Hello,

We sell gadgets online and want a palm-sized camera quadcopter with propeller guards, for beginners who fly indoors. They steer it from a phone and watch a live 720p picture. We expect to sell 100,000 a year.

Most of our returns are things that arrive broken or break in the first week. It travels ready to fly in a carton that measures 145 x 145 x 50 mm inside, and should survive a 1 m drop in it. All up it should weigh no more than 55 g.

A charge should give 0.09 hours of hovering, a little over five minutes, at an average of 12 W. The supply is 3.7 V nominal, because we already pack a USB charging lead for that voltage. The lead ends in a BT2.0 socket. People will recharge after every flight, so that has to be easy without tools.

Beginners let go of the controls, so it should hold its height by itself. They also land hard and hit walls. A flat landing at 1 m/s must break nothing. In a bump at 1 m/s the blades should not reach the wall. If something does block a blade, all the motors must stop within 0.2 s. We also want an off switch on the aircraft that works without the phone.

Our returns desk has small screwdrivers and no soldering iron. It must be able to change a worn motor, a broken propeller or a broken guard.

The maker is a toy factory that moulds its own plastics. Its moulds don't fill a propeller blade thinner than about 0.9 mm over most of its length, and soldering is done only on its circuit board line.

Please send us a design that we can take to them.

Kind regards,
Product manager

## Design

**Five minutes in the air**

The hover sets the cell: 12 W x 0.09 h = 1.08 Wh, and at 3.7 V that is 292 mAh. I take a 300 mAh lithium polymer pouch of 7.5 x 20 x 32 mm and 8.5 g. At 25C it gives 7.5 A, against about 6 A at full power.

I plan for 46 g, so each rotor lifts 11.5 g. Two load cases come from the landing at 1 m/s. Stopping 46 g in 1.9 ms puts 24 N on the body, or 6 N on each of four legs. The cell stops more sharply, in about 0.8 ms, and loads its door with 11 N.

**Four rotors in a 145 mm carton**

The motors stand 33 mm from the middle in x and y, with 55 mm propellers. The guard is then 130 mm square and leaves 7.5 mm of crush space on each side.

A guard that filled the carton would take 62 mm propellers at the same gaps. Ideal hover power falls with diameter, so that would save about 12%. But a dropped carton would then strike the guard directly, so I keep the smaller rotors.

**Direct drive by brushed motors**

A brushless motor needs six power switches, so four need 24. A brushed one that turns one way needs a single switch. I choose brushed coreless motors, 7 x 20 mm, with the propeller straight on the 1 mm shaft.

By estimate, hover takes 0.55 mN m at 19,500 rpm, or 1.1 W at each shaft. The motor is rated for 0.6 mN m. Full power takes about 1 mN m at 26,000 rpm, which is also the motor's peak, so nothing is left there. It should give 21 g a rotor: 84 g against 46 g is 1.8 times the weight. Torque and thrust have to be measured; if they disappoint, a stronger motor is needed. Two bronze bushes, 13.5 mm between centres, guide each shaft.

The propellers are moulded in polypropylene, which bends before it breaks. From 8.5 to 21.5 mm radius they are about 0.9 mm at their thickest, the factory's limit, and they thin out further only near the tip. Four crush ribs close the bore to 0.82 mm on the shaft, so a propeller should pull off by hand. Diagonal pairs turn the same way. Clockwise spinners and their caps bear a sunk ring, so that hands aren't mixed up.

**A guard that comes off without opening the aircraft**

One moulding surrounds all four rotors. Its rail lies just above the blades, and eight struts rise to it from collars on the legs. The blade tips clear the struts by 3.2 mm.

Closed collars would be simpler, but the pods above them are wider, so every leg would have to come off to change a guard. I leave the collars open on the arm's side. Each is sprung outward, lowered past its pod and pressed on until two barbs catch. Whether nylon (PA6) takes that bending, about 6 mm at each collar, has to be worked out.

The rail touches a wall 4.6 mm before the blade tips do. At 1 m/s the aircraft carries 0.5 x 0.046 x 1² = 23 mJ. Absorbing that in 4.6 mm takes 5 N on average, too much for struts of 2.1 x 1.3 mm. I estimate that the blades stay clear up to about 0.5 m/s. Heavier struts would add mass and shade the rotors. Even so, struts and rail must become four times as stiff for twice the speed, and still let each collar spring past its pod; their thickness has to be worked out.

**Legs that hold the motors**

Motor sleeves with side openings could be part of the lower shell, but that large mould would then need slides at every pod. As a separate nylon leg, the sleeve needs two slides in a small mould, and the lower shell needs only one, for the lens opening. Four ribs in the leg grip the motor, and a cap in the upper shell keeps it down.

Both shells are ABS with 1 mm walls. On each arm, tray and cover close into a box. A landing bends the arm 19 mm from the middle with 6 N x 27.7 mm = 0.17 N m. One screw at each arm passes up through leg and lower shell into the upper shell.

**Changing the cell**

Charging inside the aircraft would need a charger circuit and keep it grounded. A cell that comes out fits the customer's lead and lets a second one fly meanwhile. Its BT2.0 plug is good for 9 A.

A screwed door would need a tool every five minutes. Mine has a tongue in front and a hairpin latch behind, freed by a thumb. A foam pad holds the cell down on the door.

**Board, picture and height**

The flight board is a cross of 0.8 mm FR4 whose lobes reach into the arms, so each motor plug sits 20 mm out and the leads stay short. A barometer holds the height. Foam over its vent keeps off the rotors' gusts.

The bought Wi-Fi module lies 1 mm above the cell's deck, so that air passes both its faces. Four slots under the arms let in air through 4 x 1.3 x 7.6 = 40 mm², and five slots behind the canopy's crest let it out. A flat flex joins the camera to the module.

The slide switch cuts only the controller and radio, 0.35 A, so a 0.5 A switch will do. Resistors then hold all four motors off. For a blocked blade, a shunt in the cell's return shows the extra current, and firmware is to stop the motors within 0.1 s.

**Leads and plugs**

Each motor's two leads loop under the can, rise in a duct in the leg and are pinched beside the screw post. Their plugs carry 3 A against 1.4 A in use. A standing rotor takes about 3.5 A, which the plug sees only until the cut-out acts. The cell's socket hangs on a flying lead, so it can be reached with the door off.

**Made in 100,000s**

At this volume every plastic piece is injection moulded, with draft of 0.6 to 1 degree on the shell walls. The two foams are die-cut, and the board is made and soldered in panels. Motors, cell, camera, Wi-Fi module, switch, plugs and screws are bought.

**Building it and taking it apart**

Lens ring, camera and Wi-Fi module go into the lower shell first, then legs, motors and the tested board. The motors plug in from above, the radio from the front. The upper shell follows with four screws from below, then guard, propellers, pad, cell and door.

To change a motor, the desk pulls the propellers, unclips the guard, takes out four screws, lifts the upper shell, unplugs the motor and draws it up.

**Check against the brief**

- Carton of 145 x 145 x 50 mm: met, at 130 x 130 x 43 mm.
- 55 g: to be tested. I plan for 46 g, but the pieces as drawn may come nearer 50 g, which costs flight time, and 53 g with the larger cell, too near the limit to pass unweighed. More than 50 g would overload the motors: at 46 x 0.6 / 0.55 = 50 g, hover takes all the torque they are rated for. So the mouldings must lose what the larger cell and the stiffer guard add; where has to be worked out.
- 0.09 h at 12 W: missed. The cell gives 1.11 Wh / 12 W = 0.0925 h only if it is drained, and firmware stops earlier. With a fifth kept back, 12 W takes a cell of 292 / 0.8 = 365 mAh. At 50 g the rotors need about (50 / 46)^1.5 = 1.13 times the power, so the cell must have about 414 mAh, with 3 g more and a larger bay, and be tested.
- 3.7 V and BT2.0 lead, recharging without tools: met. The cell is 3.7 V, its plug fits the lead, and a thumb opens the door.
- 720p picture: the bought camera and module are made for it, but the stream pauses at 55 C; that the vents prevent this in flight is to be tested. Steering by phone, through the same module: to be tested. Holding height: to be tested.
- Landing at 1 m/s: to be tested with the larger cell, which loads its door with about 11 x 414 / 300 = 15 N.
- Wall at 1 m/s: missed; about 0.5 m/s by estimate. Above that the motors should cut out, which is still to be tested.
- Stop within 0.2 s: to be tested, with 0.1 s planned.
- Carton drop from 1 m: to be tested. Above and below there is only 3.5 mm of crush space. That means at least 1000 / 3.5 = 286 g, and 24 N from the cell on its door, or 33 N from the larger one, over twice the landing load. The packing must support the door from below, so that the latch is spared this load. It must also carry the body, as 0.046 x 286 x 9.81 = 129 N is over five times the landing's 24 N.
- Off switch without the phone: missed. It stops the motors, but can't be reached safely while they turn. It sits in the tail's face, 12 mm below the blades' level, so a finger must come in under the guard. A blade could cut it there, so the lever must be extended to the guard's rear edge; how to guide it has to be worked out.
- Motor, propeller and guard changed without soldering: nothing needs more than a screwdriver for four screws, but the guard's bending must first be worked out and the propellers' pull-off force measured. The camera is glued in and is not a service part.
- Blade thickness: met, with about 0.9 mm or more at the thickest out to 21.5 of 27.4 mm radius. Soldering only on the board line: met if the cell is bought with its plug already on its leads, and the Wi-Fi module with its link wires already on its pads.
- 100,000 a year: the processes suit it, but the mould cavities for 400,000 legs and as many propellers have to be worked out with the factory.

Brushes wear, which is the reason for the motor plugs. An endurance run must show that they outlast the first week by far, or the motor must change.

**Too short a flight, and fingers near the blades**

The model that follows still has the small cell, the soft guard, the short switch lever and mouldings too heavy for a larger cell. All four hold up its release; the packing, not drawn either, holds up only shipping.

design.py (build123d, millimetres) builds the pieces and their assembly, and ends with product, the parts list, where each made piece names the folder of its shop programs. Its other words: bodies: what moves as one, the first standing still; joins: how the copies of a body hold; joints: a tree, each at 0 in the pose drawn; holds_by: the pair that keeps a setting, or hand, or load; flexible: thin and springy; cables: drawn only; order: each copy with the way it comes from, and how far; show: about six seconds of the product at work; yearly: how many are made in a year; spec: the ratings, loads, sizes and flows of such a product; turn: leaves its place by turning; drives: what moves each axis; tools: tool points with their payload; balances: it walks, flies, swims or balances. Part 1 of 2:

FILE: design.py
"""Palm-sized camera quadcopter with a one-piece propeller guard. The nose points to -y."""

from functools import cache
from math import atan2, cos, hypot, pi, radians, sin, sqrt, tan

from build123d import *


# Layout. In an arm's own frame x runs from the aircraft's middle to the motor; in a pod's frame it runs on from the motor's axis.
MOTOR_AT = 33  # each rotor from the middle, in x and in y
ARM = MOTOR_AT * sqrt(2)
ARM_ANGLES = (-45, -135, 135, 45)  # front left, front right, rear right, rear left
PROP_ANGLES = (37, -46, 26, 45)
WALL = 1.0
DRAFT = 1  # degrees
SLOPE = tan(radians(DRAFT))
SHUT_OFF = 3  # degrees of draft on the edges of windows, where the mould's halves shut on each other
SHUT_SLOPE = tan(radians(SHUT_OFF))
ROOT_R = WALL / 2  # in the inside corners between walls
GATE_SINK = 0.45  # depth of the pockets that take a gate's vestige
GLUE_GAP, PLAY = 0.04, 0.15  # a side, in glued seats and between mouldings

# Seam between the shells: an arch from nose to tail, which dips round the camera
SEAM_TOP = 22.5
SEAM_RADIUS = 300
SEAM_DIP = [(4.4, 14.8), (6.8, 14.95), (8.3, 15.45), (9.0, 16.6), (9.6, 17.75), (10.7, 18.85), (12.3, 20.1), (14, 21.05), (16, 21.7), (19, 22.7)]  # x, z
SEAM_DIP_END = -13  # y

# Canopy: reach at the foot, reach of the flat top, height at which it starts to curve, fullness
CANOPY_FOOT, CANOPY_TOP = 13.5, 28.6
CANOPY_SIDE = (11.9, 4.2, 18, 2.4)
CANOPY_NOSE = (35.4, 7, 13.5, 2.4)
CANOPY_TAIL = (31.2, 6, 20, 2.2)
PLAN_FULLNESS = 2.8  # 2 would be an ellipse
RIB_R, RIB_BEND = 1.05, 1.6
RIB_LINE = [(-29.3, 23.75), (-25.5, 25.65), (-20, 27.3), (-13, 28.25), (-3, 28.45), (7, 28.4), (13, 28.05)]  # y, z
VENT_WIDTH = 1.3
OUTLETS, OUTLET_PITCH, OUTLET_Y, OUTLET_LENGTH = 5, 2.5, 20, 8  # warm air leaves behind the canopy's crest
INLET_AT, INLET_LENGTH = (21.7, 3.85), 7.6  # and comes in under each arm's root: along and across the arm

# Arms: distance from the middle, half width, heights of the side's crease, the spine's foot and the spine's edge
ARM_ROWS = [(3, 17.5, 27.0, 28.9, 30.2), (11, 11.1, 26.6, 28.05, 29.65), (19, 7.7, 25.6, 27.1, 28.65), (27, 6.25, 24.5, 26.05, 27.55), (35, 5.5, 23.35, 25.0, 26.4), (43.6, 5.0, 22.2, 23.9, 25.15)]
SPINE_FOOT, SPINE_EDGE, SPINE_CROWN = 3.3, 2.75, 0.25  # half widths, and the rise of its top
SPINE_DISH = [(2, 26.9), (6.8, 28.7), (9.8, 29.75), (14, 30.6)]  # radius, z: the spines sink into the canopy
BLEND_ROWS = [(10.1, 19.9, 17.9, 1.4), (10.65, 20.65, 19.6, 2.7), (10.25, 20.25, 21.8, 2.9), (9.4, 19.6, 24, 2.6), (7.6, 17.4, 25.9, 1.4)]  # x, y, z of the corner between canopy and arm, and its blend's reach
TRAY_BLEND_ROWS = [(10.2, 18.6, 17.9, 2.4), (10.6, 20.6, 19.4, 2.7), (10.7, 20.7, 22.8, 2.8)]  # the same under the seam
BLEND_ENDS = [(-1, 0, 111), (1, 0.2, 114)]  # nose and tail: how much further in the corner lies, and the canopy's heading
ARM_BOTTOM, ARM_CHAMFER, ARM_CREASE = 17.8, 1.2, 0.6
BEAM_WIDTH, BEAM_BOTTOM, BEAM_END = 4.8, 16.6, 29  # the beam under each arm, which the leg's tongue continues
BEAM_POCKET = (2.4, 0.3)  # in its end, for the vestige of the leg's gate: width, and rise into the arm's floor
LUG_ROW, LUG_REACH, LUG_RISE = 3, 1.5, 1.2  # ribs that locate the upper shell
SLEEVE_D, SLEEVE_TOP, LEAD_SLOT = 5.4, 23, 1.1  # a sleeve keeps the motor's leads off each screw post, and a rib pinches them against it

# Pods
SHOULDER_R, SHOULDER_TOP, SHOULDER_TILT, SHOULDER_ROUND = 6.7, 23.3, 7, 1.3
CAP_R, CAP_TOP, CAP_ROUND = 4.75, 26.9, 1.3
CAP_HOLE = 4.4
BOWL_BOTTOM, BOWL_FLAT_R, BOWL_KNEE = 17.4, 5.6, 18.3
SLOT_WIDTH = 4.6  # the windows in leg and cap
MARK_WIDTH, MARK_DEPTH, CAP_MARK_R, HUB_MARK_R = 0.6, 0.25, 2.85, 1.15  # clockwise caps and spinners bear a sunk ring: ring goes on ring, plain on plain

# Hull and belly: height, half width, reach of the nose, reach of the tail
HULL_ROWS = [(9.3, 3.3, 31.3, 19), (14.2, 11.7, 35.3, 30.3), (23, 11.85, 35.45, 31.3)]
CHINE_R = 2.5
HULL_ROOM_ROWS = [(10.45, 3.2, 30.9, 18.6), (14.75, 10.7, 34.3, 29.3), (24, 10.85, 34.45, 30.4)]
BELLY_WIDTH, BELLY_RIDGE, BELLY_RISE, BELLY_EDGE = 24.5, 3.8, 0.1, 1.5
BELLY_LENGTH, BELLY_CORNER = 44, 5
COVE_R, COVE_LENGTH = 2.2, 21  # between belly and arms
KEEL_BOTTOM, KEEL_SOLE, KEEL_R, KEEL_TURN, KEEL_BLEND = 1.4, 0.2, 2.6, 60, 3.5
KEEL_Y, KEEL_LENGTH = 1.5, 29  # between the centres of its ends

# Camera pod
LENS_Z = 14.7
CHIN_WIDTH, CHIN_R = 8.8, 6.7
CHIN_Y = -30.3  # centre of its rounded front
HOOD_BACK = -32.5
RECESS_WIDTH, RECESS_BOTTOM, RECESS_DEPTH = 6.9, 8.7, 0.8
RING_D, RING_BORE, RING_MOUTH = 6.7, 4.9, 5.2
RING_FACE, RING_LENGTH = -37.2, 3.7
RING_FLAT = 1  # length of the flat for its gate, at the rear end
CAMERA_SIZE, CAMERA_DEPTH, CAMERA_BARREL = 6, 3.5, 4.6  # 1/9 inch module

# Battery bay and door
CELL_SIZE = (20, 32, 7.5)  # pouch cell 752030 with its protection board
CELL_Y, CELL_Z, CELL_ROOM = -2.8, 6, 33.2  # its place, and the length between its stops
PAD_SIZE, PAD_CORNER, PAD_SQUEEZE = (10, 16, 1.5), 1, 0.5
BAY_TOP = CELL_Z + CELL_SIZE[2] + PAD_SIZE[2] - PAD_SQUEEZE
DECK_TOP = BAY_TOP + WALL
BAY_INSET = 1.05  # from the belly's outside
BAY_END = BELLY_LENGTH / 2 - BAY_INSET
GUIDE_RIBS_Y, FRONT_STOPS_X, REAR_STOPS_X = (-10, 9), 5, 7.5
LEAD_WINDOW = (20.6, 6.2)  # in the deck, behind the cell
DOOR_GAP, DOOR_THICK = 0.2, 1.3
DOOR_SEAT, WING_LENGTH = 6.4, 32  # the door's two wings bear on the ends of the bay's side walls
CRADLE = [(6.8, 5.75), (7.4, CELL_Z), (9.3, CELL_Z), (10.2, DOOR_SEAT)]  # x, z: the cell lies on broad lands beside the wings
KEEL_RIBS, KEEL_RIB_PITCH = 5, 6
LIP_WIDTH, LIP_REACH, LIP_TOP = 6.4, 1.5, 4.95  # the ledge on which the door's front tongue lies

# The door's latch: a hairpin spring whose barb stands on two hooks behind the bay
LATCH_ROOT, LATCH_BEND, LATCH_WIDTH, LATCH_THICK = 20.7, 15.5, 6.8, 1.2  # its width at the foot
LATCH_GAP, LATCH_LEAN = 1.8, 0.3  # between its legs at their feet, and what each leans in
LATCH_FACE = LATCH_ROOT + 2 * LATCH_THICK + LATCH_GAP
BARB_WIDTH, BARB_REACH, BARB_HIGH = 10.8, 1.05, 2.8
HOOK_FOOT, HOOK_TOP, HOOK_THICK, HOOK_GAP = 4.3, 5.6, 1.2, 8
HOOK_BACK = LATCH_FACE + PLAY + HOOK_THICK
WELL_WIDTH = BARB_WIDTH + 0.5
THUMB_WIDTH, THUMB_REACH, THUMB_TOP = 5.6, 3.1, 9.4

# Flight board and what stands on it
BOARD_Z, BOARD_THICK = 20, 0.8
BOARD_TOP = BOARD_Z + BOARD_THICK
BOARD_CORNER = [(12.4, 3.5), (19.5, 13.9), (13.9, 19.5), (11.9, 17.6)]  # x, y of a lobe, which reaches into an arm
BOARD_TAIL = [(8.8, 17.6), (7.3, 24.5), (4.9, 28.2)]
BOARD_HOLES, BOARD_HOLE_D = [(-10, -2), (10, -2), (-5.8, 11.6), (5.8, 11.6)], 1.6
LAMP_AT = 14.5  # along each arm
MOTOR_SOCKET_AT = 20.2  # midway between its pads, along each arm
LINK_SOCKET_AT = (0, -12.8)
LINK_LOOP = 5.5  # its wires loop this far from the plug into the nose
CELL_LEADS_AT = (5.5, 17.3)  # the flying lead of the cell's socket is soldered in here
CELL_SOCKET_AT = (-5, CELL_LEADS_AT[1], 7.4)  # the socket's back, as it lies plugged behind the cell
SWITCH_AT = (0, 26.6)  # under the board, with its lever through the tail's face
BARO_AT, FOAM_SIZE, FOAM_SEAT = (0, 7.6), (5, 5, 6), 27.2  # the foam hangs from the canopy; its dry face presses on the barometer's lid
WIFI_SIZE, WIFI_Y, WIFI_Z = (16, 25, 0.8), -2.9, DECK_TOP + 1  # on rails, so that air passes between it and the cell's deck

# Screws: thread-forming 1.4
SCREW_D, SCREW_HEAD, SCREW_HEAD_HIGH, PILOT_D, POST_D = 1.4, 2.7, 1.16, 1.1, 3.2
SHELL_SCREW_AT, SHELL_SCREW_LENGTH, BOARD_SCREW_LENGTH = 32.5, 6, 4
SCREW_BOSS_D, SCREW_BOSS_TOP = 4.6, ARM_BOTTOM + WALL  # the leg's boss, in a seat under the arm

# Motor: coreless 7 x 20 with a 1 mm shaft
MOTOR_D, MOTOR_LENGTH, MOTOR_FOOT = 7, 20, 5.6
MOTOR_FACE = MOTOR_FOOT + MOTOR_LENGTH
SHAFT_D, SHAFT_OUT = 1, 5
LEAD_D, CELL_LEAD_D = 0.6, 1.2
CAN_WALL, NOSE_D, STEM_D, STEM_LENGTH = 0.35, 2.5, 2.2, 14.5
BUSH_D, BUSH_LENGTH = 1.7, 1.5
MAGNET_D, MAGNET_LENGTH = 5, 12.5
WINDING_D, WINDING_THICK, COMMUTATOR_D = 6, 0.35, 1.8
END_CAP_AT = -18.6  # its inner face, from the motor's front

# Keyed connectors: Pico-EZmate 1.2 for the motors, PicoBlade 1.25 for the video link, BT2.0 for the cell
EZ_PITCH, EZ_SIZE, EZ_BACK, EZ_PLUG = 1.2, (4.5, 4.2, 1.4), -2, (3.8, 3, 1.25)
PICO_PITCH, PICO_HIGH, PICO_BACK, PICO_MOUTH, PICO_DEEP = 1.25, 3.5, -1, 4.5, 3
BT_PITCH, BT_SIZE, BT_DEEP, BT_HEAD, BT_HOLE = 2, (6.2, 3.6, 6), 4.5, 4, 1
PLUG_GRIP = 0.04  # their friction lock
SWITCH_SIZE, SWITCH_LEVER, SWITCH_TRAVEL, SWITCH_PITCH = (8.5, 3.5, 3.7), (2, 5, 1.5), 2, 2.5
LEVER_Z = BOARD_Z - SWITCH_SIZE[2] / 2
LEVER_SLOT = (SWITCH_LEVER[0] + SWITCH_TRAVEL + 1, SWITCH_LEVER[2] + 1)
PIN_TAIL = 2  # below the board's top, as trimmed

# Leg
TUBE_FOOT, TUBE_R, TUBE_TAPER = 3.3, 4.73, 0.01
TUBE_TOP = 19.2
MOTOR_GRIP, GRIP_RIB_R, GRIP_RIB_ANGLE, GRIP_RIB_TOP = 0.2, 0.6, 37, 16  # four ribs in the slotted tube close it this much under the can
CATCH_WIDTH, CATCH_FLOOR = 2.4, 4.4  # the groove in which the guard's tooth stands
LOOP_WIDTH, LOOP_THICK = 2.8, 0.75
LOOP_PROFILE = [(1.2, 0), (3.2, 0.65), (4.2, 1.8), (4.7, TUBE_FOOT)]  # radius, z
DUCT_FOOT, DUCT_REACH, DUCT_KNEE, TONGUE_ROOT = 5.2, (5.7, 6.4), 13.6, 16.2
TONGUE_REACH = ARM - BEAM_END - 0.2

# Guard
RAIL_R, RAIL_Z, RAIL_HEIGHT = 32, 34, 1.8
RAIL_THICK = 1.3
STRUT_SPREAD, STRUT_RISE, STRUT_WIDTH, STRUT_KNEE, STRUT_ROOT = 76.5, 29.2, 2.1, 5, (5.2, 14.15)
STRUT_LEAN = 0.28  # of its inner face between rail and knee, along which the mould shuts at 3 degrees
RAIL_BAR = MOTOR_AT + (RAIL_R - RAIL_THICK / 2) * sin(radians(45 + STRUT_SPREAD))  # the straight bars, from the middle
COLLAR_FROM, COLLAR_TO, COLLAR_R = 11.5, 16.35, 5.55
COLLAR_REACH = 1  # the open collars end this far past the motor's axis, and clip on from outside
COLLAR_GRIP, COLLAR_BARB = 0.1, 0.3  # they spring out by this much a side, and two barbs catch this far behind the edges of the leg's slots
CUP_R, CUP_KNEE, CUP_RISE = 7.47, 17.9, 0.35
CUP_FRONT = [(-1.5, COLLAR_TO), (1, 20), (1.9, 23)]  # its slanted front edge: x from the motor, z
CUP_REAR = 14  # degrees behind the x axis
ARCH_PEAK, ARCH_KNEE, ARCH_DEPTH, ARCH_WIDTH = 43, 38.7, 1.95, 2.1
ARCH_ANGLE = 14.3  # of its bars to the y axis

# Propeller: radius, chord seen from above, rise from trailing to leading edge, thickness, height of its middle
BLADE_ROWS = [(1.2, 3.0, 1.6, 1.9, 31.5), (2.8, 3.7, 1.85, 1.3, 31.55), (4.5, 4.6, 2.0, 1.0, 31.6), (8.5, 6.7, 2.1, 0.9, 31.6), (13, 7.8, 2.05, 0.9, 31.6), (17.5, 7.4, 1.75, 0.9, 31.7),
              (21.5, 6.1, 1.25, 0.9, 31.85), (24.5, 4.5, 0.75, 0.85, 31.95), (26.4, 2.8, 0.4, 0.7, 31.95), (27.4, 1.2, 0.15, 0.4, 31.95)]
BLADE_CAMBER, BLADE_EDGE = 0.04, 0.2  # share of the chord, and the trailing edge's thickness
AEROFOIL = [(0.02, 0.4), (0.07, 0.7), (0.18, 0.94), (0.4, 1), (0.68, 0.95), (0.87, 0.7)]  # shares of the chord from the round nose, and of the thickness
HUB_D, HUB_FROM, HUB_WIDEST, NECK_D = 4.2, 28.8, 31.6, 3.6
HUB_TOP, NECK_FROM, HUB_BORE = 35.4, 26.4, 1.02
HUB_RIBS, HUB_RIB_R, HUB_GRIP = 4, 0.18, 0.18  # crush ribs in the bore, and how far they close it under the shaft's size

# Light guide
GUIDE_D, GUIDE_TOP = 2.2, 29.35
GUIDE_SEAT, GUIDE_COLLAR, GUIDE_FOOT = 27.2, 3.4, 22
SCOOP_AT, SCOOP_Z, SCOOP_TILT, SCOOP_SIZE = 17.6, 28.65, 5, (10.4, 3.6)  # it stands in a long scoop in the arm's spine

ON_FLOOR = (Align.CENTER, Align.CENTER, Align.MIN)
HANGING = (Align.CENTER, Align.CENTER, Align.MAX)
FRONT_LEFT = Rot(0, 0, ARM_ANGLES[0])
FRONT_LEFT_POD = Pos(MOTOR_AT, -MOTOR_AT)
ARM_FRAMES = [Rot(0, 0, angle) for angle in ARM_ANGLES]
POD_FRAMES = [frame * Pos(ARM, 0) for frame in ARM_FRAMES]
SPINS = (1, -1, 1, -1)  # anticlockwise from above is positive
HOOD_FRAME = Location((0, HOOD_BACK, LENS_Z - CAMERA_SIZE / 2 - PLAY), (0.6, 0, 0))  # the foot of the wall that the camera is glued to, with its draft


def seam_height(y):
    return SEAM_TOP - SEAM_RADIUS + sqrt(SEAM_RADIUS**2 - y * y)


def tube_radius(z):
    return TUBE_R + TUBE_TAPER * (z - TUBE_FOOT)


def turned(points):
    """A solid of revolution about z from its (radius, z) corners."""
    with BuildPart() as solid:
        with BuildSketch(Plane.XZ):
            with BuildLine():
                Polyline(*points, close=True)
            make_face()
        revolve(axis=Axis.Z)
    return solid.part


def drafted(width, length, corner, z0, z1, draft=DRAFT):
    """A block with round corners that has its size at z0 and narrows toward z1; a negative draft widens it."""
    if draft < 0:
        grow = abs(z1 - z0) * tan(radians(-draft))
        return drafted(width + 2 * grow, length + 2 * grow, corner + grow, z1, z0, -draft)
    with BuildPart() as block:
        with BuildSketch():
            RectangleRounded(width, length, corner)
        extrude(amount=abs(z1 - z0), taper=draft)
    return Pos(0, 0, z0) * Rot(0 if z1 > z0 else 180, 0, 0) * block.part


def four_ways(corner):
    """The front left quarter of a shape, mirrored to all four."""
    with BuildPart() as whole:
        add(corner)
        mirror(about=Plane.XZ)
        mirror(about=Plane.YZ)
    return whole.part


def quarter(shape):
    with BuildPart() as cut:
        add(shape)
        split(bisect_by=Plane.XZ)
        split(bisect_by=Plane.YZ)
    return cut.part


def stretched(profile, length):
    """A half section (on x = 0) drawn along y and closed by turning it round at both ends."""
    with BuildPart() as end:
        revolve(Plane.XZ * profile, Axis.Z, 180)
    with BuildPart() as bar:
        with BuildSketch(Plane.XZ):
            add(profile)
            mirror(about=Plane.YZ)
        extrude(amount=length / 2, both=True)
        with PolarLocations(length / 2, 2, 90):
            add(end.part, rotation=(0, 0, -90))
    return bar.part


def contour(z, half_width, nose, tail):
    """The body's outline seen from above at height z."""
    turns = [pi * k / 16 for k in range(17)]
    fullness = [(abs(sin(t)) ** PLAN_FULLNESS + abs(cos(t)) ** PLAN_FULLNESS) ** (-1 / PLAN_FULLNESS) for t in turns]
    side = [(half_width * f * sin(t), -(nose if t < pi / 2 else tail) * f * cos(t), z) for t, f in zip(turns, fullness)]
    ways = [(half_width * pi / 16, 0, 0), (-half_width * pi / 16, 0, 0)]
    left = Edge.make_spline(side, ways, parameters=list(range(17)), scale=False)
    right = Edge.make_spline([(-x, y, z) for x, y, z in side[::-1]], ways[::-1], parameters=list(range(17)), scale=False)
    return Face(Wire([left, right]))


def canopy_reach(profile, z, inset=0):
    foot, flat, start, fullness = profile
    rise = max(z - start, 0) / (CANOPY_TOP - inset - start)
    return flat + (foot - inset - flat) * (1 - rise**fullness) ** (1 / fullness) - SLOPE * (z - CANOPY_FOOT)


def canopy(inset=0):
    heights = [CANOPY_FOOT + (CANOPY_TOP - inset - CANOPY_FOOT) * sin(radians(turn)) for turn in (0, 10, 20, 30, 40, 50, 60, 69, 77, 83, 87.5)]
    with BuildPart() as dome:
        loft([contour(z, *(canopy_reach(profile, z, inset) for profile in (CANOPY_SIDE, CANOPY_NOSE, CANOPY_TAIL))) for z in heights])
    return dome.part


def arm_section(x, half, inset, corner):
    """The section across an arm, from the (y, z) corners of its left half; inset gives the room inside."""
    with BuildSketch() as section:
        with BuildLine():
            Polyline(*half, *[(-y, z) for y, z in half[::-1] if y], close=True)
        make_face()
        if inset:
            offset(amount=-inset, kind=Kind.INTERSECTION)
    corners = sorted(((v.X, v.Y) for v in section.vertices()), key=lambda p: atan2(p[0], p[1] - (ARM_BOTTOM + SEAM_TOP) / 2))
    with BuildSketch(Plane.YZ.offset(x)) as placed:
        with BuildLine():
            FilletPolyline(*corners, radius=corner, close=True) if corner else Polyline(*corners, close=True)
        make_face()
    return placed.sketch.face()


def arm_half_width(k, inset):
    """Half width of row k, less what a flared wall needs beyond its thickness."""
    before, after = ARM_ROWS[max(k - 1, 0)], ARM_ROWS[min(k + 1, len(ARM_ROWS) - 1)]
    return ARM_ROWS[k][1] - inset * (hypot(1, (after[1] - before[1]) / (after[0] - before[0])) - 1)


def arm_cover(inset=0):
    sections = []
    for k, (x, _, crease, foot, edge) in enumerate(ARM_ROWS):
        half = arm_half_width(k, inset)
        side = [(half + 2 * SLOPE * (SEAM_TOP - 1 - z), z) for z in (CANOPY_FOOT - inset, crease)]
        sections.append(arm_section(x, [*side, (SPINE_FOOT, foot), (SPINE_EDGE, edge), (0, edge + SPINE_CROWN)], inset, 0 if inset else ARM_CREASE))
    with BuildPart() as cover:
        loft(sections)
        with BuildSketch(Plane.YZ):
            with BuildLine():
                dish = Spline(*[(r, z - 1.06 * inset) for r, z in SPINE_DISH])
                Polyline(dish @ 1, (SPINE_DISH[-1][0], RAIL_Z), (SPINE_DISH[0][0], RAIL_Z), dish @ 0)
            make_face()
        revolve(axis=Axis.Z, mode=Mode.SUBTRACT)
    return cover.part


def root_blends(rows, ruled=False):
    """The coves between the canopy and the four arms; their edges dive into both."""
    with BuildPart() as blends:
        for way, inward, heading in BLEND_ENDS:
            for x, y, z, reach in rows:
                corner = Vector(x - inward, way * (y - 0.75 * inward))
                along_canopy, along_arm, into_wall = (Vector(1, 0).rotate(Axis.Z, way * angle) for angle in (heading, 27, 250))
                with BuildSketch(Plane.XY.offset(z)):
                    with BuildLine():
                        blend = Bezier(corner + reach * along_canopy, corner, corner + reach * along_arm)
                        Polyline(blend @ 1, corner + 0.7 * into_wall, blend @ 0)
                    make_face()
            loft(ruled=ruled)
        mirror(about=Plane.YZ)
    return blends.part


def shoulder(inset=0):
    """The wide ring of the front left pod, whose top leans with the seam."""
    radius = SHOULDER_R - inset
    with BuildPart() as ring:
        with Locations(Rot(0, 0, 135)):
            add(turned([(0, BOWL_KNEE), (radius + 0.05, BOWL_KNEE), (radius - 0.1, CAP_TOP), (0, CAP_TOP)]))
        split(bisect_by=Plane.XY.offset(SHOULDER_TOP - inset).rotated((SHOULDER_TILT, 0, 0)), keep=Keep.BOTTOM)
        fillet(ring.faces().sort_by(Axis.Z)[-1].edges(), SHOULDER_ROUND - inset)
    return ring.part


def lever_notch(width, bottom):
    """A notch in the tail's face, from the seam down."""
    return Pos(0, CANOPY_TAIL[0]) * drafted(width, 5 * WALL, 0.3, bottom, SEAM_TOP + 0.3, -3)


@cache
def below_seam():
    with BuildPart() as below:
        with BuildSketch(Plane.YZ):
            with BuildLine():
                arch = ThreePointArc(*[(y, seam_height(y)) for y in (-60, 0, 60)])
                Polyline(arch @ 1, (60, -20), (-60, -20), arch @ 0)
            make_face()
        extrude(amount=60, both=True)
        with BuildSketch(Plane.XZ.offset(-SEAM_DIP_END)):
            with BuildLine():
                dip = Spline(*SEAM_DIP, tangents=[(1, 0), (3, 1)])
                Polyline(dip @ 1, (SEAM_DIP[-1][0], CAP_TOP), (0, CAP_TOP), (0, SEAM_DIP[0][1]), dip @ 0)
            make_face()
            mirror(about=Plane.YZ)
        extrude(amount=60, mode=Mode.SUBTRACT)
        with Locations((0, 0, BAY_TOP)):  # the deck stays whole
            Box(17.6, BELLY_LENGTH + 1, 2 * WALL, align=ON_FLOOR)
        add(lever_notch(LEVER_SLOT[0], LEVER_Z + LEVER_SLOT[1] / 2), mode=Mode.SUBTRACT)  # a tab of the upper shell closes the notch over the lever
    return below.part


def canopy_rib():
    """A round bead along the canopy's middle, which dives into it at both ends."""
    with BuildPart() as rib:
        with BuildLine(mode=Mode.PRIVATE) as path:
            crest = Spline(*RIB_LINE)
            JernArc(crest @ 0, -(crest % 0), RIB_BEND, 60)
            JernArc(crest @ 1, crest % 1, RIB_BEND, -80)
        line = Plane.YZ * path.wire()
        with BuildSketch(Plane(line @ 0, x_dir=(1, 0, 0), z_dir=line % 0)):
            Circle(RIB_R)
        sweep(path=line)
    return rib.part


def lamp_scoop(inset=0):
    """The scoop round a light guide, which runs out toward the motor; inset gives the wall under it."""
    length, width = SCOOP_SIZE[0] + 2 * inset, SCOOP_SIZE[1] + 2 * inset
    with BuildPart() as scoop:
        with BuildSketch(Plane(Location((SCOOP_AT, 0, SCOOP_Z - inset), (0, SCOOP_TILT, 0)))):
            SlotOverall(length - 0.6, width - 0.6)
        with BuildSketch(Plane(Location((SCOOP_AT, 0, SCOOP_Z + 1), (0, SCOOP_TILT, 0)))):
            SlotOverall(length + 0.8, width + 0.8)
        loft()
    return scoop.part


def hand_mark(radius, z):
    """The sunk ring that marks a clockwise rotor."""
    return turned([(radius - MARK_WIDTH / 4, z - MARK_DEPTH), (radius + MARK_WIDTH / 4, z - MARK_DEPTH), (radius + MARK_WIDTH * 0.75, z + MARK_DEPTH), (radius - MARK_WIDTH * 0.75, z + MARK_DEPTH)])


@cache
def upper_skin():
    with BuildPart() as cap:
        add(turned([(0, SEAM_TOP - 2), (CAP_R + 0.06, SEAM_TOP - 2), (CAP_R - 0.05, CAP_TOP), (0, CAP_TOP)]), rotation=(0, 0, 180))
        fillet(cap.edges().sort_by(Axis.Z)[-1], CAP_ROUND)
    with BuildPart() as corner:
        add(quarter(FRONT_LEFT * arm_cover()))
        add(FRONT_LEFT_POD * shoulder())
        add(POD_FRAMES[0] * cap.part)
        add(FRONT_LEFT * lamp_scoop(), mode=Mode.SUBTRACT)
    with BuildPart() as skin:
        add(canopy())
        add(four_ways(corner.part))
        add(root_blends(BLEND_ROWS))
        add(canopy_rib())
        add([frame * hand_mark(CAP_MARK_R, CAP_TOP) for frame, spin in zip(POD_FRAMES, SPINS) if spin < 0], mode=Mode.SUBTRACT)
    return skin.part


@cache
def upper_room():
    """All that is hollow in the upper shell, with its windows, less the seats of the light guides and the foam."""
    with BuildPart() as openings:
        with Locations((ARM, 0)):
            add(turned([(0, BOWL_KNEE + 1), (MOTOR_D / 2 + 0.5, BOWL_KNEE + 1), (MOTOR_D / 2 + 0.5, SHOULDER_TOP - 1.6), (MOTOR_D / 2 + PLAY + 0.05, SHOULDER_TOP - 0.4),
                        (MOTOR_D / 2 + PLAY, MOTOR_FACE + PLAY), (CAP_HOLE / 2, MOTOR_FACE + PLAY), (CAP_HOLE / 2, CAP_TOP), (0, CAP_TOP)]))
            add(cap_windows())
        with Locations((LAMP_AT, 0, GUIDE_SEAT - 1)):
            Cylinder(GUIDE_D / 2 + GLUE_GAP, GUIDE_TOP - GUIDE_SEAT + 1.2, align=ON_FLOOR)
    with BuildPart() as corner:
        add(quarter(FRONT_LEFT * arm_cover(WALL)))
        add(FRONT_LEFT_POD * shoulder(WALL))
        add(FRONT_LEFT * lamp_scoop(WALL), mode=Mode.SUBTRACT)
        with Locations(FRONT_LEFT * Pos(LAMP_AT, 0, GUIDE_SEAT)):
            Cone(GUIDE_COLLAR / 2 + 0.3, GUIDE_COLLAR / 2 + 0.35, 2, align=ON_FLOOR, mode=Mode.SUBTRACT)
        add(FRONT_LEFT * openings.part)
    with BuildPart() as room:
        add(canopy(WALL))
        add(four_ways(corner.part))
        with BuildSketch(Plane.XZ.offset(-CHIN_Y)):  # notch for the camera's hood
            with Locations((0, LENS_Z)):
                Circle(CHIN_WIDTH / 2 + 0.1)
        extrude(amount=CHIN_R)
        with Locations(BARO_AT):
            add(drafted(FOAM_SIZE[0] + 0.4, FOAM_SIZE[1] + 0.4, PAD_CORNER, FOAM_SEAT, CANOPY_TOP + 0.5, 0), mode=Mode.SUBTRACT)
        with Locations(*[(x, OUTLET_Y) for x in pin_row(OUTLETS, OUTLET_PITCH)]):
            add(drafted(VENT_WIDTH + 0.1, OUTLET_LENGTH, 0.5, SEAM_TOP, CANOPY_TOP, 0.6))
    return room.part


def cap_windows():
    with BuildPart() as windows:
        add(turned([(0, SEAM_TOP - 2), (CAP_R + 0.2, SEAM_TOP - 2), (CAP_R + 0.02, MOTOR_FACE), (0, MOTOR_FACE)]))
        add(drafted(SLOT_WIDTH, 3 * CAP_R, 0.5, SEAM_TOP - 2, MOTOR_FACE), mode=Mode.INTERSECT)
    return windows.part


def screw_posts():
    """The upper shell's four posts, which land on the lower shell's screw seats."""
    foot, floor, top = SCREW_BOSS_TOP + WALL, CAP_TOP - 0.9, CAP_TOP - 0.6
    with BuildPart() as posts:
        with Locations(*[frame * Pos(SHELL_SCREW_AT, 0) for frame in ARM_FRAMES]):
            add(turned([(PILOT_D / 2 + 0.15, foot), (POST_D / 2 - 0.08, foot), (POST_D / 2, top), (0, top), (0, floor), (PILOT_D / 2 - 0.03, floor), (PILOT_D / 2 + 0.02, foot + 0.2)]))
    return posts.part


def make_upper_shell():
    with BuildPart() as shell:
        add(upper_skin())
        add(upper_room(), mode=Mode.SUBTRACT)
        add(below_seam(), mode=Mode.SUBTRACT)
        add(screw_posts())
    return shell.part


def belly_box(inset=0):
    """The battery box with its shallow V bottom."""
    low = BELLY_RIDGE - 1
    with BuildPart() as box:
        add(drafted(BELLY_WIDTH - 2 * inset - 0.15, BELLY_LENGTH - 2 * inset - 0.15, BELLY_CORNER - inset, low, SEAM_TOP + 0.7, -0.6))
        with BuildSketch(Plane.XZ):
            Polygon((0, BELLY_RIDGE + inset), (-BELLY_WIDTH, BELLY_RIDGE + inset + BELLY_RISE * BELLY_WIDTH), (-BELLY_WIDTH, 0), (BELLY_WIDTH, 0), (BELLY_WIDTH, BELLY_RIDGE + inset + BELLY_RISE * BELLY_WIDTH), align=None)
        extrude(amount=BELLY_LENGTH, both=True, mode=Mode.SUBTRACT)
        if not inset:
            fillet([e for e in box.edges() if e.bounding_box().max.Z < CELL_Z and abs(e.center().X) > 0.1], BELLY_EDGE)
    return box.part


def keel(inset=0):
    middle, radius = KEEL_BOTTOM + KEEL_R, KEEL_R - inset
    with BuildSketch() as section:
        with BuildLine():
            sole = Line((0, middle - radius), (KEEL_SOLE, middle - radius))
            flank = JernArc(sole @ 1, sole % 1, radius, KEEL_TURN)
            blend = JernArc(flank @ 1, flank % 1, KEEL_BLEND + inset, 12 - KEEL_TURN)
            Polyline(blend @ 1, ((blend @ 1).X, CELL_Z), (0, CELL_Z), sole @ 0)
        make_face()
    return Pos(0, KEEL_Y) * stretched(section.sketch.face(), KEEL_LENGTH)


def cove(inset=0):
    """The blend between the belly's side and the arms, about the line through the centres of the belly's corners."""
    side = BELLY_CORNER - 0.1
    with BuildSketch() as section:
        with BuildLine():
            blend = CenterArc((side + COVE_R, BEAM_BOTTOM - COVE_R + 0.1), COVE_R + inset, 175, -80 + 17 * inset)
            Polyline(blend @ 1, ((blend @ 1).X + 0.05, ARM_BOTTOM + 2 * inset + 0.6), (0, ARM_BOTTOM + 2 * inset + 0.6), (0, (blend @ 0).Y), blend @ 0)
        make_face()
    return Pos(BELLY_WIDTH / 2 - BELLY_CORNER, 0) * stretched(section.sketch.face(), COVE_LENGTH)


def arm_tray(inset=0):
    sections = []
    for k, (x, *_) in enumerate(ARM_ROWS):
        half = arm_half_width(k, inset)
        side = [(half - SLOPE * (SEAM_TOP - 1 - z), z) for z in (ARM_BOTTOM + ARM_CHAMFER, SEAM_TOP + 1 + inset)]
        sections.append(arm_section(x, [(half - ARM_CHAMFER, ARM_BOTTOM), *side], inset, 0 if inset else ARM_CREASE))
    with BuildPart() as tray:
        loft(sections)
        end = BEAM_END - GATE_SINK if inset else BEAM_END  # the wall stays whole behind the pocket
        with Locations(((end + LAMP_AT) / 2 - 1, 0)):
            add(drafted(end - LAMP_AT + 2 - 2 * inset, BEAM_WIDTH - 2 * inset, 0.4, BEAM_BOTTOM + inset, ARM_BOTTOM + inset + 0.5, -DRAFT))
    return tray.part


def chin(inset, back):
    """The camera's pod: a round-topped bar whose front is rounded like a drum."""
    half, radius = CHIN_WIDTH / 2 - inset, CHIN_R - inset
    with BuildPart() as pod:
        with BuildSketch(Plane.XZ.offset(-back)):
            with BuildLine():
                flank = Line((half, LENS_Z), (half - 0.1, LENS_Z - radius + 2.3 - inset))
                ThreePointArc(flank @ 1, (0, LENS_Z - radius + 0.05), (-(flank @ 1).X, (flank @ 1).Y))
                Line((-(flank @ 1).X, (flank @ 1).Y), (-half, LENS_Z))
                ThreePointArc((-half, LENS_Z), (0, LENS_Z + half), (half, LENS_Z))
            make_face()
        extrude(amount=back - CHIN_Y + CHIN_R + 1)
        with BuildSketch(Plane.YZ):
            with Locations((CHIN_Y + 10, LENS_Z)):
                SlotCenterToCenter(20, 2 * radius)
        extrude(amount=CHIN_WIDTH, both=True, mode=Mode.INTERSECT)
    return pod.part


def hull(rows, chine):
    with BuildPart() as boat:
        loft([contour(*row) for row in rows], ruled=True)
        fillet([edge for edge in boat.edges() if abs(edge.center().Z - rows[1][0]) < 0.01], chine)
    return boat.part


def latch_cheeks():
    """The block from which the two cheeks beside the door's latch are cut. Its back leans for the mould's shut-off."""
    width, length, height = WELL_WIDTH + 2 * WALL, 7, DECK_TOP + WALL - HOOK_FOOT
    with BuildPart() as cheeks:
        with Locations(Location((0, HOOK_BACK, HOOK_FOOT), (0.6 - SHUT_OFF, 0, 0)) * Pos(0, -length / 2)):
            add(drafted(width, length, 0.8, -WALL, height, -0.6))
        split(bisect_by=Plane.XY.offset(HOOK_FOOT))
    return cheeks.part


@cache
def lower_form():
    """The lower shell's outside, before it is cut off at the seam."""
    with BuildPart() as corner:
        add(quarter(FRONT_LEFT * arm_tray()))
        with Locations(FRONT_LEFT * Pos(BEAM_END, 0)):
            add(drafted(2 * GATE_SINK, BEAM_POCKET[0], 0.2, ARM_BOTTOM + BEAM_POCKET[1], BEAM_BOTTOM - 0.5, -DRAFT), mode=Mode.SUBTRACT)
        with Locations(FRONT_LEFT * Pos(SHELL_SCREW_AT, 0, ARM_BOTTOM)):
            Cone(SCREW_BOSS_D / 2 + PLAY, SCREW_BOSS_D / 2 + PLAY - 0.08, SCREW_BOSS_TOP - ARM_BOTTOM, align=ON_FLOOR, mode=Mode.SUBTRACT)
        with Locations(POD_FRAMES[0]):
            add(turned([(0, BOWL_BOTTOM), (BOWL_FLAT_R, BOWL_BOTTOM), (SHOULDER_R - 0.04, BOWL_KNEE), (SHOULDER_R + 0.05, SEAM_TOP + 1), (0, SEAM_TOP + 1)]))
    with BuildPart() as form:
        add(belly_box())
        add(hull(HULL_ROWS, CHINE_R))
        add(four_ways(corner.part))
        add([cove(), Rot(0, 0, 180) * cove()])
        add(root_blends(TRAY_BLEND_ROWS, ruled=True))
        add(latch_cheeks())
        under_nose = form.edges().filter_by_position(Axis.Z, HULL_ROWS[0][0] - 0.1, HULL_ROWS[1][0] - 1).filter_by_position(Axis.Y, -BELLY_LENGTH / 2 - 0.1, 0.5 - BELLY_LENGTH / 2)
        fillet(under_nose, ROOT_R)
        under_arms = form.edges().filter_by_position(Axis.Z, ARM_BOTTOM - 0.01, ARM_BOTTOM + 0.01).filter_by(lambda e: abs(e.center().X) < BELLY_WIDTH / 2 + 0.2 and abs(e.center().Y) > LAMP_AT)
        fillet(under_arms, ROOT_R)
    return form.part


def camera_pod():
    with BuildPart() as pod:
        add(chin(0, -BELLY_LENGTH / 2 + 0.5))
        with Locations(HOOD_FRAME * Pos(0, 0, CAMERA_SIZE / 2 - 0.4)):
            Box(2 * CHIN_WIDTH, BELLY_LENGTH, CHIN_WIDTH, align=(Align.CENTER, Align.MIN, Align.MIN), mode=Mode.SUBTRACT)
    return pod.part


def lens_opening():
    """The lens ring's stepped seat and the recess under it."""
    half = RECESS_WIDTH / 2
    with BuildPart() as opening:
        with BuildSketch(Plane.XZ.offset(-CHIN_Y + 1)):
            with BuildLine():
                flank = Line((half, LENS_Z), (half, RECESS_BOTTOM + 1.5))
                ThreePointArc(flank @ 1, (0, RECESS_BOTTOM), (-half, RECESS_BOTTOM + 1.5))
                Line((-half, RECESS_BOTTOM + 1.5), (-half, LENS_Z))
                ThreePointArc((-half, LENS_Z), (0, LENS_Z + half), (half, LENS_Z))
            make_face()
        extrude(amount=4 * CHIN_R)
        with Locations(Location((0, CHIN_Y, LENS_Z), (0, 90, 0))):
            Cylinder(CHIN_R - RECESS_DEPTH, 2 * CHIN_WIDTH, mode=Mode.SUBTRACT)
        with BuildSketch(Plane.XZ.offset(-RING_FACE - RING_LENGTH)):
            with Locations((0, LENS_Z)):
                Circle(RING_D / 2 + GLUE_GAP)
        extrude(amount=RING_LENGTH)
        with BuildSketch(Plane.XZ.offset(-HOOD_BACK)):
            with Locations((0, LENS_Z)):
                Circle(CAMERA_BARREL / 2 + PLAY + 0.1)
        extrude(amount=RING_LENGTH)
    return opening.part


def bay_block(inset, top, draft=0.6):
    return drafted(BELLY_WIDTH - 2 * inset, BELLY_LENGTH - 2 * inset, BELLY_CORNER - inset, BELLY_RIDGE - 1, top, draft)


def bay_rib(reach, foot, ramp):
    """A rib that stands out along -x from a wall of the bay, with a ramp at its foot."""
    with BuildPart() as rib:
        with BuildSketch(Plane.XZ):
            Polygon((0.5, foot), (0.5, DECK_TOP), (-reach - 0.08, DECK_TOP), (-reach, foot + ramp[1]), (ramp[0] - reach, foot), align=None)
        extrude(amount=WALL, both=True)
        add(drafted(4 * reach + 2, WALL, 0.2, foot, DECK_TOP, -0.5), mode=Mode.INTERSECT)
    return rib.part


def lip_well():
    """The shaft over the ledge for the door's tongue, through which the mould forms it."""
    with BuildPart() as well:
        with Locations((0, -BAY_END)):
            add(drafted(LIP_WIDTH, 2 * (LIP_REACH + 0.1), 0.2, LIP_TOP, DECK_TOP + 0.5, -SHUT_OFF))
        with Locations((0, LIP_WIDTH / 2 - BAY_END)):  # its front stays in the bay's wall
            add(drafted(2 * LIP_WIDTH, LIP_WIDTH, 0.2, LIP_TOP, DECK_TOP + 0.5, -0.5), mode=Mode.INTERSECT)
    return well.part


def latch_well():
    """The room between the cheeks, above the hooks. Its opening into the bay widens upward, for the mould's shut-off."""
    with BuildPart() as well:
        with Locations((0, BAY_END - 0.8 + WELL_WIDTH / 2)):
            add(drafted(WELL_WIDTH, WELL_WIDTH, 0.05, HOOK_TOP, BOARD_Z, -0.6))
        split(bisect_by=Plane((0, HOOK_BACK + 0.05, HOOK_FOOT), z_dir=(0, -1, SHUT_SLOPE)))
        with Locations((0, BAY_END - 0.6)):
            add(drafted(WELL_WIDTH + 0.1, 1.6, 0.1, HOOK_TOP, BOARD_Z, -SHUT_OFF))
    return well.part


def latch_mouth():
    """The way in between the cheeks, round the two hooks, which are bevelled underneath."""
    front, low = LATCH_FACE + PLAY, BELLY_RIDGE - 1
    with BuildPart() as hooks:
        with BuildSketch(Plane.YZ.offset(HOOK_GAP / 2)):
            Polygon((front, HOOK_TOP), (front, HOOK_FOOT + 0.7), (front + 0.45, HOOK_FOOT), (front + 0.45, low), (HOOK_BACK + 2, low), (HOOK_BACK + 2, HOOK_TOP), align=None)
        extrude(amount=HOOK_GAP)
        mirror(about=Plane.YZ)
    with BuildPart() as mouth:
        with BuildSketch(Plane.XZ.offset(-BAY_END + 1)):
            side = [(WELL_WIDTH / 2 + 0.3, low), (WELL_WIDTH / 2 + 0.3, HOOK_FOOT), (WELL_WIDTH / 2, HOOK_FOOT + 0.6), (WELL_WIDTH / 2, HOOK_TOP)]
            Polygon(*side, *[(-x, z) for x, z in side[::-1]], align=None)
        extrude(amount=BAY_END - HOOK_BACK - 2)
        add(hooks.part, mode=Mode.SUBTRACT)
    return mouth.part


@cache
def battery_bay():
    """The pocket for the cell, open below, less the ribs that guide and stop it and the ledge for the door."""
    side, stop = BELLY_WIDTH / 2 - BAY_INSET, CELL_Y + CELL_ROOM / 2 + WALL / 2 + 0.05
    with BuildPart() as ribs:
        with Locations(*[(side, y) for y in GUIDE_RIBS_Y]):
            add(bay_rib(side - CELL_SIZE[0] / 2 - 0.5, DOOR_SEAT + PLAY, (0.65, 2)))
        with Locations((side, stop)):
            add(bay_rib(side - REAR_STOPS_X, DOOR_SEAT + 0.6, (side - REAR_STOPS_X - 0.8, 4)))
        with Locations(Location((FRONT_STOPS_X, -BAY_END, 0), (0, 0, -90))):  # their feet also back the door's front end
            add(bay_rib(BAY_END + CELL_Y - CELL_ROOM / 2 - 0.05, BELLY_RIDGE + DOOR_THICK + BELLY_RISE * (FRONT_STOPS_X + WALL / 2) + 0.2, (0.4, 1)))
        mirror(about=Plane.YZ)
    with BuildPart() as bay:
        add(bay_block(BAY_INSET, BAY_TOP))
        add(ribs.part, mode=Mode.SUBTRACT)
        under_deck = [e for e in bay.edges().filter_by_position(Axis.Z, BAY_TOP - 0.01, BAY_TOP + 0.01) if e.center().Y < stop and e.length > 1.5]
        at_stops = [e for e in bay.edges().filter_by_position(Axis.Y, stop - WALL, stop + WALL) if abs(e.center().X) > side - 0.2 and e.length > 5]
        fillet(under_deck + at_stops, ROOT_R)
        with Locations((0, -BAY_END)):
            add(drafted(LIP_WIDTH - 0.1, 2 * LIP_REACH - 0.1, 0.3, BELLY_RIDGE - 1, LIP_TOP, -DRAFT), mode=Mode.SUBTRACT)
        add(lip_well(), mode=Mode.SUBTRACT)
        add(drafted(BELLY_WIDTH + 2, WING_LENGTH + 3 * DOOR_GAP, 0.2, DOOR_SEAT, BELLY_RIDGE - 1, -3))
        add(latch_mouth())
        add(latch_well(), mode=Mode.SUBTRACT)
    return bay.part


def deck_windows():
    """Openings for the cell's flying lead, and over the door's ledge and hooks."""
    with BuildPart() as windows:
        with Locations((0, BAY_END - 0.1 - LEAD_WINDOW[1] / 2)):
            add(drafted(*LEAD_WINDOW, 2.9, BAY_TOP, DECK_TOP + 0.5, -DRAFT))
        add([lip_well(), latch_well()])
    return windows.part


def shell_lug(k, side):
    """A rib in an arm's tray that rises into the upper shell and locates it."""
    x, wall, foot = ARM_ROWS[k][0], arm_half_width(k, WALL) - WALL, ARM_BOTTOM + 0.7
    seam = seam_height((x - side * wall) / sqrt(2))
    corners = [(wall - LUG_REACH, foot), (wall - 0.4, foot), (wall + 0.5, foot + 0.9), (wall + 0.5, seam - 0.3), (wall - 0.2, seam - 0.3), (wall - 0.25, seam + LUG_RISE - 0.4), (wall - 0.45, seam + LUG_RISE),
               (wall - LUG_REACH + 0.08, seam + LUG_RISE)]
    with BuildPart() as lug:
        with BuildSketch(Plane.YZ):
            with BuildLine():
                Polyline(*[(side * y, z) for y, z in corners], close=True)
            make_face()
        extrude(amount=WALL, both=True)
        add(drafted(WALL + 0.1, 4 * wall, 0.2, foot, CAP_TOP, 0.6), mode=Mode.INTERSECT)
    return FRONT_LEFT * Pos(x, 0) * lug.part


def lead_guide():
    """The sleeve that takes a screw post, and the rib beside it: the motor's two leads are pressed down between them."""
    foot, bore, slot = SCREW_BOSS_TOP + WALL - 0.3, POST_D / 2 + PLAY, SLEEVE_D / 2 + LEAD_SLOT
    wall, top = ARM_ROWS[4][1] - WALL + 0.6, seam_height(SHELL_SCREW_AT / sqrt(2) + slot) - PLAY
    with BuildPart() as guide:
        with BuildSketch(Plane.YZ):
            Polygon((-slot + 0.03, ARM_BOTTOM + 0.7), (-slot - 0.02, top - 0.4), (-slot - 0.35, top), (-wall, top), (-wall, foot), (-slot - 0.4, ARM_BOTTOM + 0.7), align=None)
        extrude(amount=WALL, both=True)
        add(drafted(WALL + 0.1, 4 * wall, 0.2, ARM_BOTTOM, SLEEVE_TOP, 0.6), mode=Mode.INTERSECT)
        add(turned([(bore - 0.03, foot), (SLEEVE_D / 2 + 0.02, foot), (SLEEVE_D / 2 - 0.03, SLEEVE_TOP - 0.4), (SLEEVE_D / 2 - 0.25, SLEEVE_TOP), (bore + 0.3, SLEEVE_TOP), (bore + 0.02, SLEEVE_TOP - 0.4)]))
    return FRONT_LEFT * Pos(SHELL_SCREW_AT, 0) * guide.part


def socket_rib():
    """A rib across the beam's channel, just clear of the board, which backs it when a motor's plug is pressed in."""
    return FRONT_LEFT * Pos(MOTOR_SOCKET_AT, 0) * drafted(WALL + 0.1, BEAM_WIDTH - WALL, 0.2, BEAM_BOTTOM + WALL - 0.4, BOARD_Z - PLAY)


def arm_fittings():
    return four_ways([*(shell_lug(LUG_ROW, side) for side in (-1, 1)), lead_guide(), socket_rib()])

def deck_fittings():
    """Board posts with their pilot holes, two props under the board's tail, and the rails and fence of the Wi-Fi module."""
    floor = BOARD_TOP - BOARD_SCREW_LENGTH - 0.8
    with BuildPart() as post:
        add(turned([(0, DECK_TOP - 0.4), (POST_D / 2 + ROOT_R + 0.1, DECK_TOP - 0.4), (POST_D / 2 + ROOT_R + 0.1, DECK_TOP), (POST_D / 2 + 0.05, DECK_TOP), (POST_D / 2 - 0.05, BOARD_Z), (PILOT_D / 2 + 0.15, BOARD_Z),
                    (PILOT_D / 2 + 0.02, BOARD_Z - 0.2), (PILOT_D / 2 - 0.02, floor), (0, floor)]))
        fillet(post.edges().filter_by(GeomType.CIRCLE).group_by(Axis.Z)[1].sort_by(SortBy.RADIUS)[0], ROOT_R)
    with BuildPart() as fittings:
        with Locations(*BOARD_HOLES):
            add(post.part)
        with Locations((0, BAY_END + 1.9)):
            add(drafted(WELL_WIDTH + 2.5, 3, 0.2, BAY_TOP - WALL - 0.1, BOARD_Z, 0.6))
        add(latch_well(), mode=Mode.SUBTRACT)
        with Locations(*[(0, WIFI_Y + y) for y in pin_row(3, WIFI_SIZE[1] / 2 - 2.5)]):
            add(drafted(WIFI_SIZE[0] - 2, WALL + 0.1, 0.2, DECK_TOP - 0.4, WIFI_Z))
        with Locations(*[(x * 6, WIFI_Y - WIFI_SIZE[1] / 2 - 0.7) for x in (-1, 1)]):
            add(drafted(3, WALL, 0.2, DECK_TOP - 0.4, WIFI_Z + 1))
    return fittings.part


@cache
def lower_room():
    """All that is hollow in the lower shell above the battery bay, with the holes for the legs."""
    with BuildPart() as holes:
        with Locations((ARM, 0)):
            add(turned([(0, BOWL_BOTTOM), (tube_radius(TUBE_TOP) + PLAY + 0.15, BOWL_BOTTOM), (tube_radius(TUBE_TOP) + PLAY, BOWL_BOTTOM + 0.3), (tube_radius(TUBE_TOP) + PLAY, ARM_BOTTOM + WALL + 0.2),
                        (SHOULDER_R - WALL - 0.02, ARM_BOTTOM + WALL + 0.2), (SHOULDER_R - WALL + 0.06, SEAM_TOP + 1), (0, SEAM_TOP + 1)]))
        with Locations((ARM - 5.2, 0)):  # notch for the leg's duct and the leads
            add(drafted(3.4, BEAM_WIDTH + 0.3, 0.3, BOWL_BOTTOM, ARM_BOTTOM + WALL + 0.5, 0))
        with Locations((SHELL_SCREW_AT, 0, SCREW_BOSS_TOP)):
            Cylinder(SCREW_D / 2 + PLAY, 1.5 * WALL, align=ON_FLOOR)
        with Locations(INLET_AT):
            add(drafted(INLET_LENGTH, VENT_WIDTH, 0.5, ARM_BOTTOM, ARM_BOTTOM + WALL + 0.5, -DRAFT))
    with BuildPart() as corner:
        add(quarter(FRONT_LEFT * arm_tray(WALL)))
        with Locations(FRONT_LEFT * Pos(SHELL_SCREW_AT, 0, ARM_BOTTOM)):  # screw seat
            Cone(SCREW_BOSS_D / 2 + PLAY + WALL, SCREW_BOSS_D / 2 + WALL, SCREW_BOSS_TOP + WALL - ARM_BOTTOM, align=ON_FLOOR, mode=Mode.SUBTRACT)
        add(FRONT_LEFT * holes.part)
    with BuildPart() as over_deck:
        add(drafted(BELLY_WIDTH - 2 * WALL + 0.12, BELLY_LENGTH - 2 * WALL + 0.02, BELLY_CORNER - WALL, DECK_TOP, SEAM_TOP + 0.5, -0.6))
        fillet(over_deck.edges().group_by(Axis.Z)[0], ROOT_R)
    with BuildPart() as room:
        add(hull(HULL_ROOM_ROWS, CHINE_R - WALL))
        with Locations(HOOD_FRAME * Pos(0, 0, CAMERA_SIZE / 2)):  # the lens ring's seat stays solid
            Box(CHIN_WIDTH + 0.6, CHIN_R, 3 * CHIN_R, align=(Align.CENTER, Align.MAX, Align.CENTER), mode=Mode.SUBTRACT)
        add(over_deck.part)
        add(four_ways(corner.part))
        add([cove(WALL), Rot(0, 0, 180) * cove(WALL)])
        add(camera_room())
        add(bay_block(-0.1, DECK_TOP), mode=Mode.SUBTRACT)
        fillet([e for e in room.edges(Select.NEW) if e.center().Y < 0.1 - BELLY_LENGTH / 2 and e.center().Z < BAY_TOP - 1 and e.length > 3], ROOT_R)  # where the nose's floor meets the bay
        add(deck_windows())
        add(lever_notch(LEVER_SLOT[0], LEVER_Z - LEVER_SLOT[1] / 2))
    return room.part


def camera_room():
    """The well in which the camera stands."""
    back, sump, top = -BELLY_LENGTH / 2 + 1 - HOOD_BACK, CAMERA_SIZE / 2 - CHIN_R + 2.2, SEAM_TOP - LENS_Z + CAMERA_SIZE / 2
    with BuildPart() as well:
        with BuildSketch(Plane.YZ):
            Polygon((0, 0), (CAMERA_DEPTH - 0.8, 0), (CAMERA_DEPTH - 0.3, sump), (back, sump), (back + 0.3, top), (0, top), align=None)
        extrude(amount=CAMERA_SIZE, both=True)
        add(drafted(CAMERA_SIZE + 2 * PLAY - 0.04, 3 * back, 0.5, sump, top, -0.6), mode=Mode.INTERSECT)
    return HOOD_FRAME * well.part


def make_lower_shell():
    with BuildPart() as shell:
        add(lower_form())
        add(below_seam(), mode=Mode.INTERSECT)
        add(camera_pod())
        add(lower_room(), mode=Mode.SUBTRACT)
        add(battery_bay(), mode=Mode.SUBTRACT)
        add(lens_opening(), mode=Mode.SUBTRACT)
        add(deck_fittings())
        add(arm_fittings())
    return shell.part


def door_face(reach):
    """The door's inner face across the aircraft, as (x, z) corners from right to left."""
    half = [*CRADLE, (reach, DOOR_SEAT)]
    return [*half[::-1], (0, BELLY_RIDGE + DOOR_THICK), *[(-x, z) for x, z in half]]


def door_plate_bounds():
    """What lies under the door's inner face."""
    with BuildPart() as bounds:
        with BuildSketch(Plane.XZ):
            Polygon(*door_face(2 * BELLY_WIDTH), (-2 * BELLY_WIDTH, -BELLY_WIDTH), (2 * BELLY_WIDTH, -BELLY_WIDTH), align=None)
        extrude(amount=2 * BELLY_LENGTH, both=True)
    return bounds.part


def latch_line(depth):
    """The latch's hairpin seen from the side, this far inside its outer face, from its root to its free end."""
    front, back = LATCH_ROOT + depth, LATCH_FACE - depth
    middle, radius = (front + back) / 2, (back - front) / 2 - LATCH_LEAN
    with BuildLine() as line:
        Line((front, BELLY_RIDGE + 0.6), (middle - radius, LATCH_BEND))
        ThreePointArc((middle - radius, LATCH_BEND), (middle, LATCH_BEND + radius), (middle + radius, LATCH_BEND))
        Line((middle + radius, LATCH_BEND), (back, HOOK_TOP + 0.05))
    return line.wire()


def latch_slab():
    return drafted(LATCH_WIDTH, 2 * BELLY_LENGTH, 1, BELLY_RIDGE, BOARD_Z, SHUT_OFF)


def door_latch():
    """The hairpin, its wide barb, which is ramped on top and at both ends, and the pad that a thumb presses forward."""
    foot, inner, tip, thumb = HOOK_TOP + 0.05, LATCH_FACE - LATCH_THICK, LATCH_FACE + BARB_REACH, LATCH_FACE + THUMB_REACH
    with BuildPart() as barb:
        with BuildSketch(Plane.YZ):
            Polygon((inner, foot), (tip, foot), (tip, foot + 0.4), (inner + 0.7, foot + BARB_HIGH), (inner + 0.1, foot + BARB_HIGH), align=None)
        extrude(amount=BARB_WIDTH, both=True)
        with BuildSketch(Plane.XZ):
            end = [(BARB_WIDTH / 2, foot), (BARB_WIDTH / 2 - 0.02, foot + 1), (BARB_WIDTH / 2 - 1.1, foot + BARB_HIGH)]
            Polygon(*end, *[(-x, z) for x, z in end[::-1]], align=None)
        extrude(amount=BELLY_LENGTH, both=True, mode=Mode.INTERSECT)
    with BuildPart() as latch:
        with BuildSketch(Plane.YZ):
            with BuildLine():
                outside, inside = latch_line(0), latch_line(LATCH_THICK)
                add([outside, inside])
                for end in (0, 1):
                    Line(outside @ end, inside @ end)
            make_face()
        extrude(amount=LATCH_WIDTH, both=True)
        add(latch_slab(), mode=Mode.INTERSECT)
        add(barb.part)
        with Locations((0, thumb - THUMB_REACH / 2)):
            add(drafted(THUMB_WIDTH, THUMB_REACH, 0.5, foot, foot + LATCH_THICK))
        with Locations((0, thumb - WALL / 2)):
            add(drafted(THUMB_WIDTH, WALL, 0.45, foot, THUMB_TOP))
    return latch.part


def door_tongue():
    """The rigid tongue that lies on the ledge in the bay's front wall, tapered so that it finds its way in."""
    foot, tip, root = LIP_TOP + 0.05, DOOR_GAP - BAY_END + 0.1, LIP_REACH - BAY_END + DOOR_GAP
    with BuildPart() as tongue:
        with BuildSketch(Plane.YZ):
            Polygon((tip, foot + 0.2), (tip + 0.3, foot), (root, foot), (root, foot - 0.6), (root + 2.4, foot - 0.6), (root + 1.4, CELL_Z - 0.05), (tip + 0.5, CELL_Z - 0.05), (tip, CELL_Z - 0.25), align=None)
        extrude(amount=LIP_WIDTH, both=True)
        with BuildSketch():
            side = [(LIP_WIDTH / 2 - 1.2, tip), (LIP_WIDTH / 2 - 0.3, root), (LIP_WIDTH / 2 - 0.3, root + 3)]
            Polygon(*side, *[(-x, y) for x, y in side[::-1]], align=None)
        extrude(amount=DOOR_SEAT, mode=Mode.INTERSECT)
    return tongue.part


def make_battery_door():
    inset, heel = BAY_INSET + DOOR_GAP, LATCH_ROOT + LATCH_THICK
    with BuildPart() as ribs:  # across the hollow keel
        with Locations(*[(0, KEEL_Y + y) for y in pin_row(KEEL_RIBS, KEEL_RIB_PITCH)]):
            add(drafted(4 * KEEL_R, WALL, 0.2, KEEL_BOTTOM, BELLY_RIDGE + DOOR_THICK - 0.05))
        add(keel(WALL / 2), mode=Mode.INTERSECT)
    with BuildPart() as door:  # the belly's bottom, behind its front wall
        add(belly_box())
        add(keel())
        add(door_plate_bounds(), mode=Mode.INTERSECT)
        add(keel(WALL), mode=Mode.SUBTRACT)
        with BuildSketch():
            RectangleRounded(BELLY_WIDTH - 2 * inset, BELLY_LENGTH - 2 * inset, BELLY_CORNER - inset)
            Rectangle(2 * BELLY_WIDTH, WING_LENGTH)
            with Locations((0, -BAY_END)):  # round the ledge
                Rectangle(LIP_WIDTH + 1.2, 2 * (LIP_REACH + DOOR_GAP), mode=Mode.SUBTRACT)
        extrude(amount=DOOR_SEAT, mode=Mode.INTERSECT)
        with Locations((0, heel - 1.5)):  # the latch's heel
            add(drafted(BARB_WIDTH - 2, 3, 0.3, BELLY_RIDGE + BELLY_RISE * LATCH_WIDTH / 2, BELLY_RIDGE + DOOR_THICK + 0.3))
        add([ribs.part, door_tongue(), door_latch()])
    return door.part
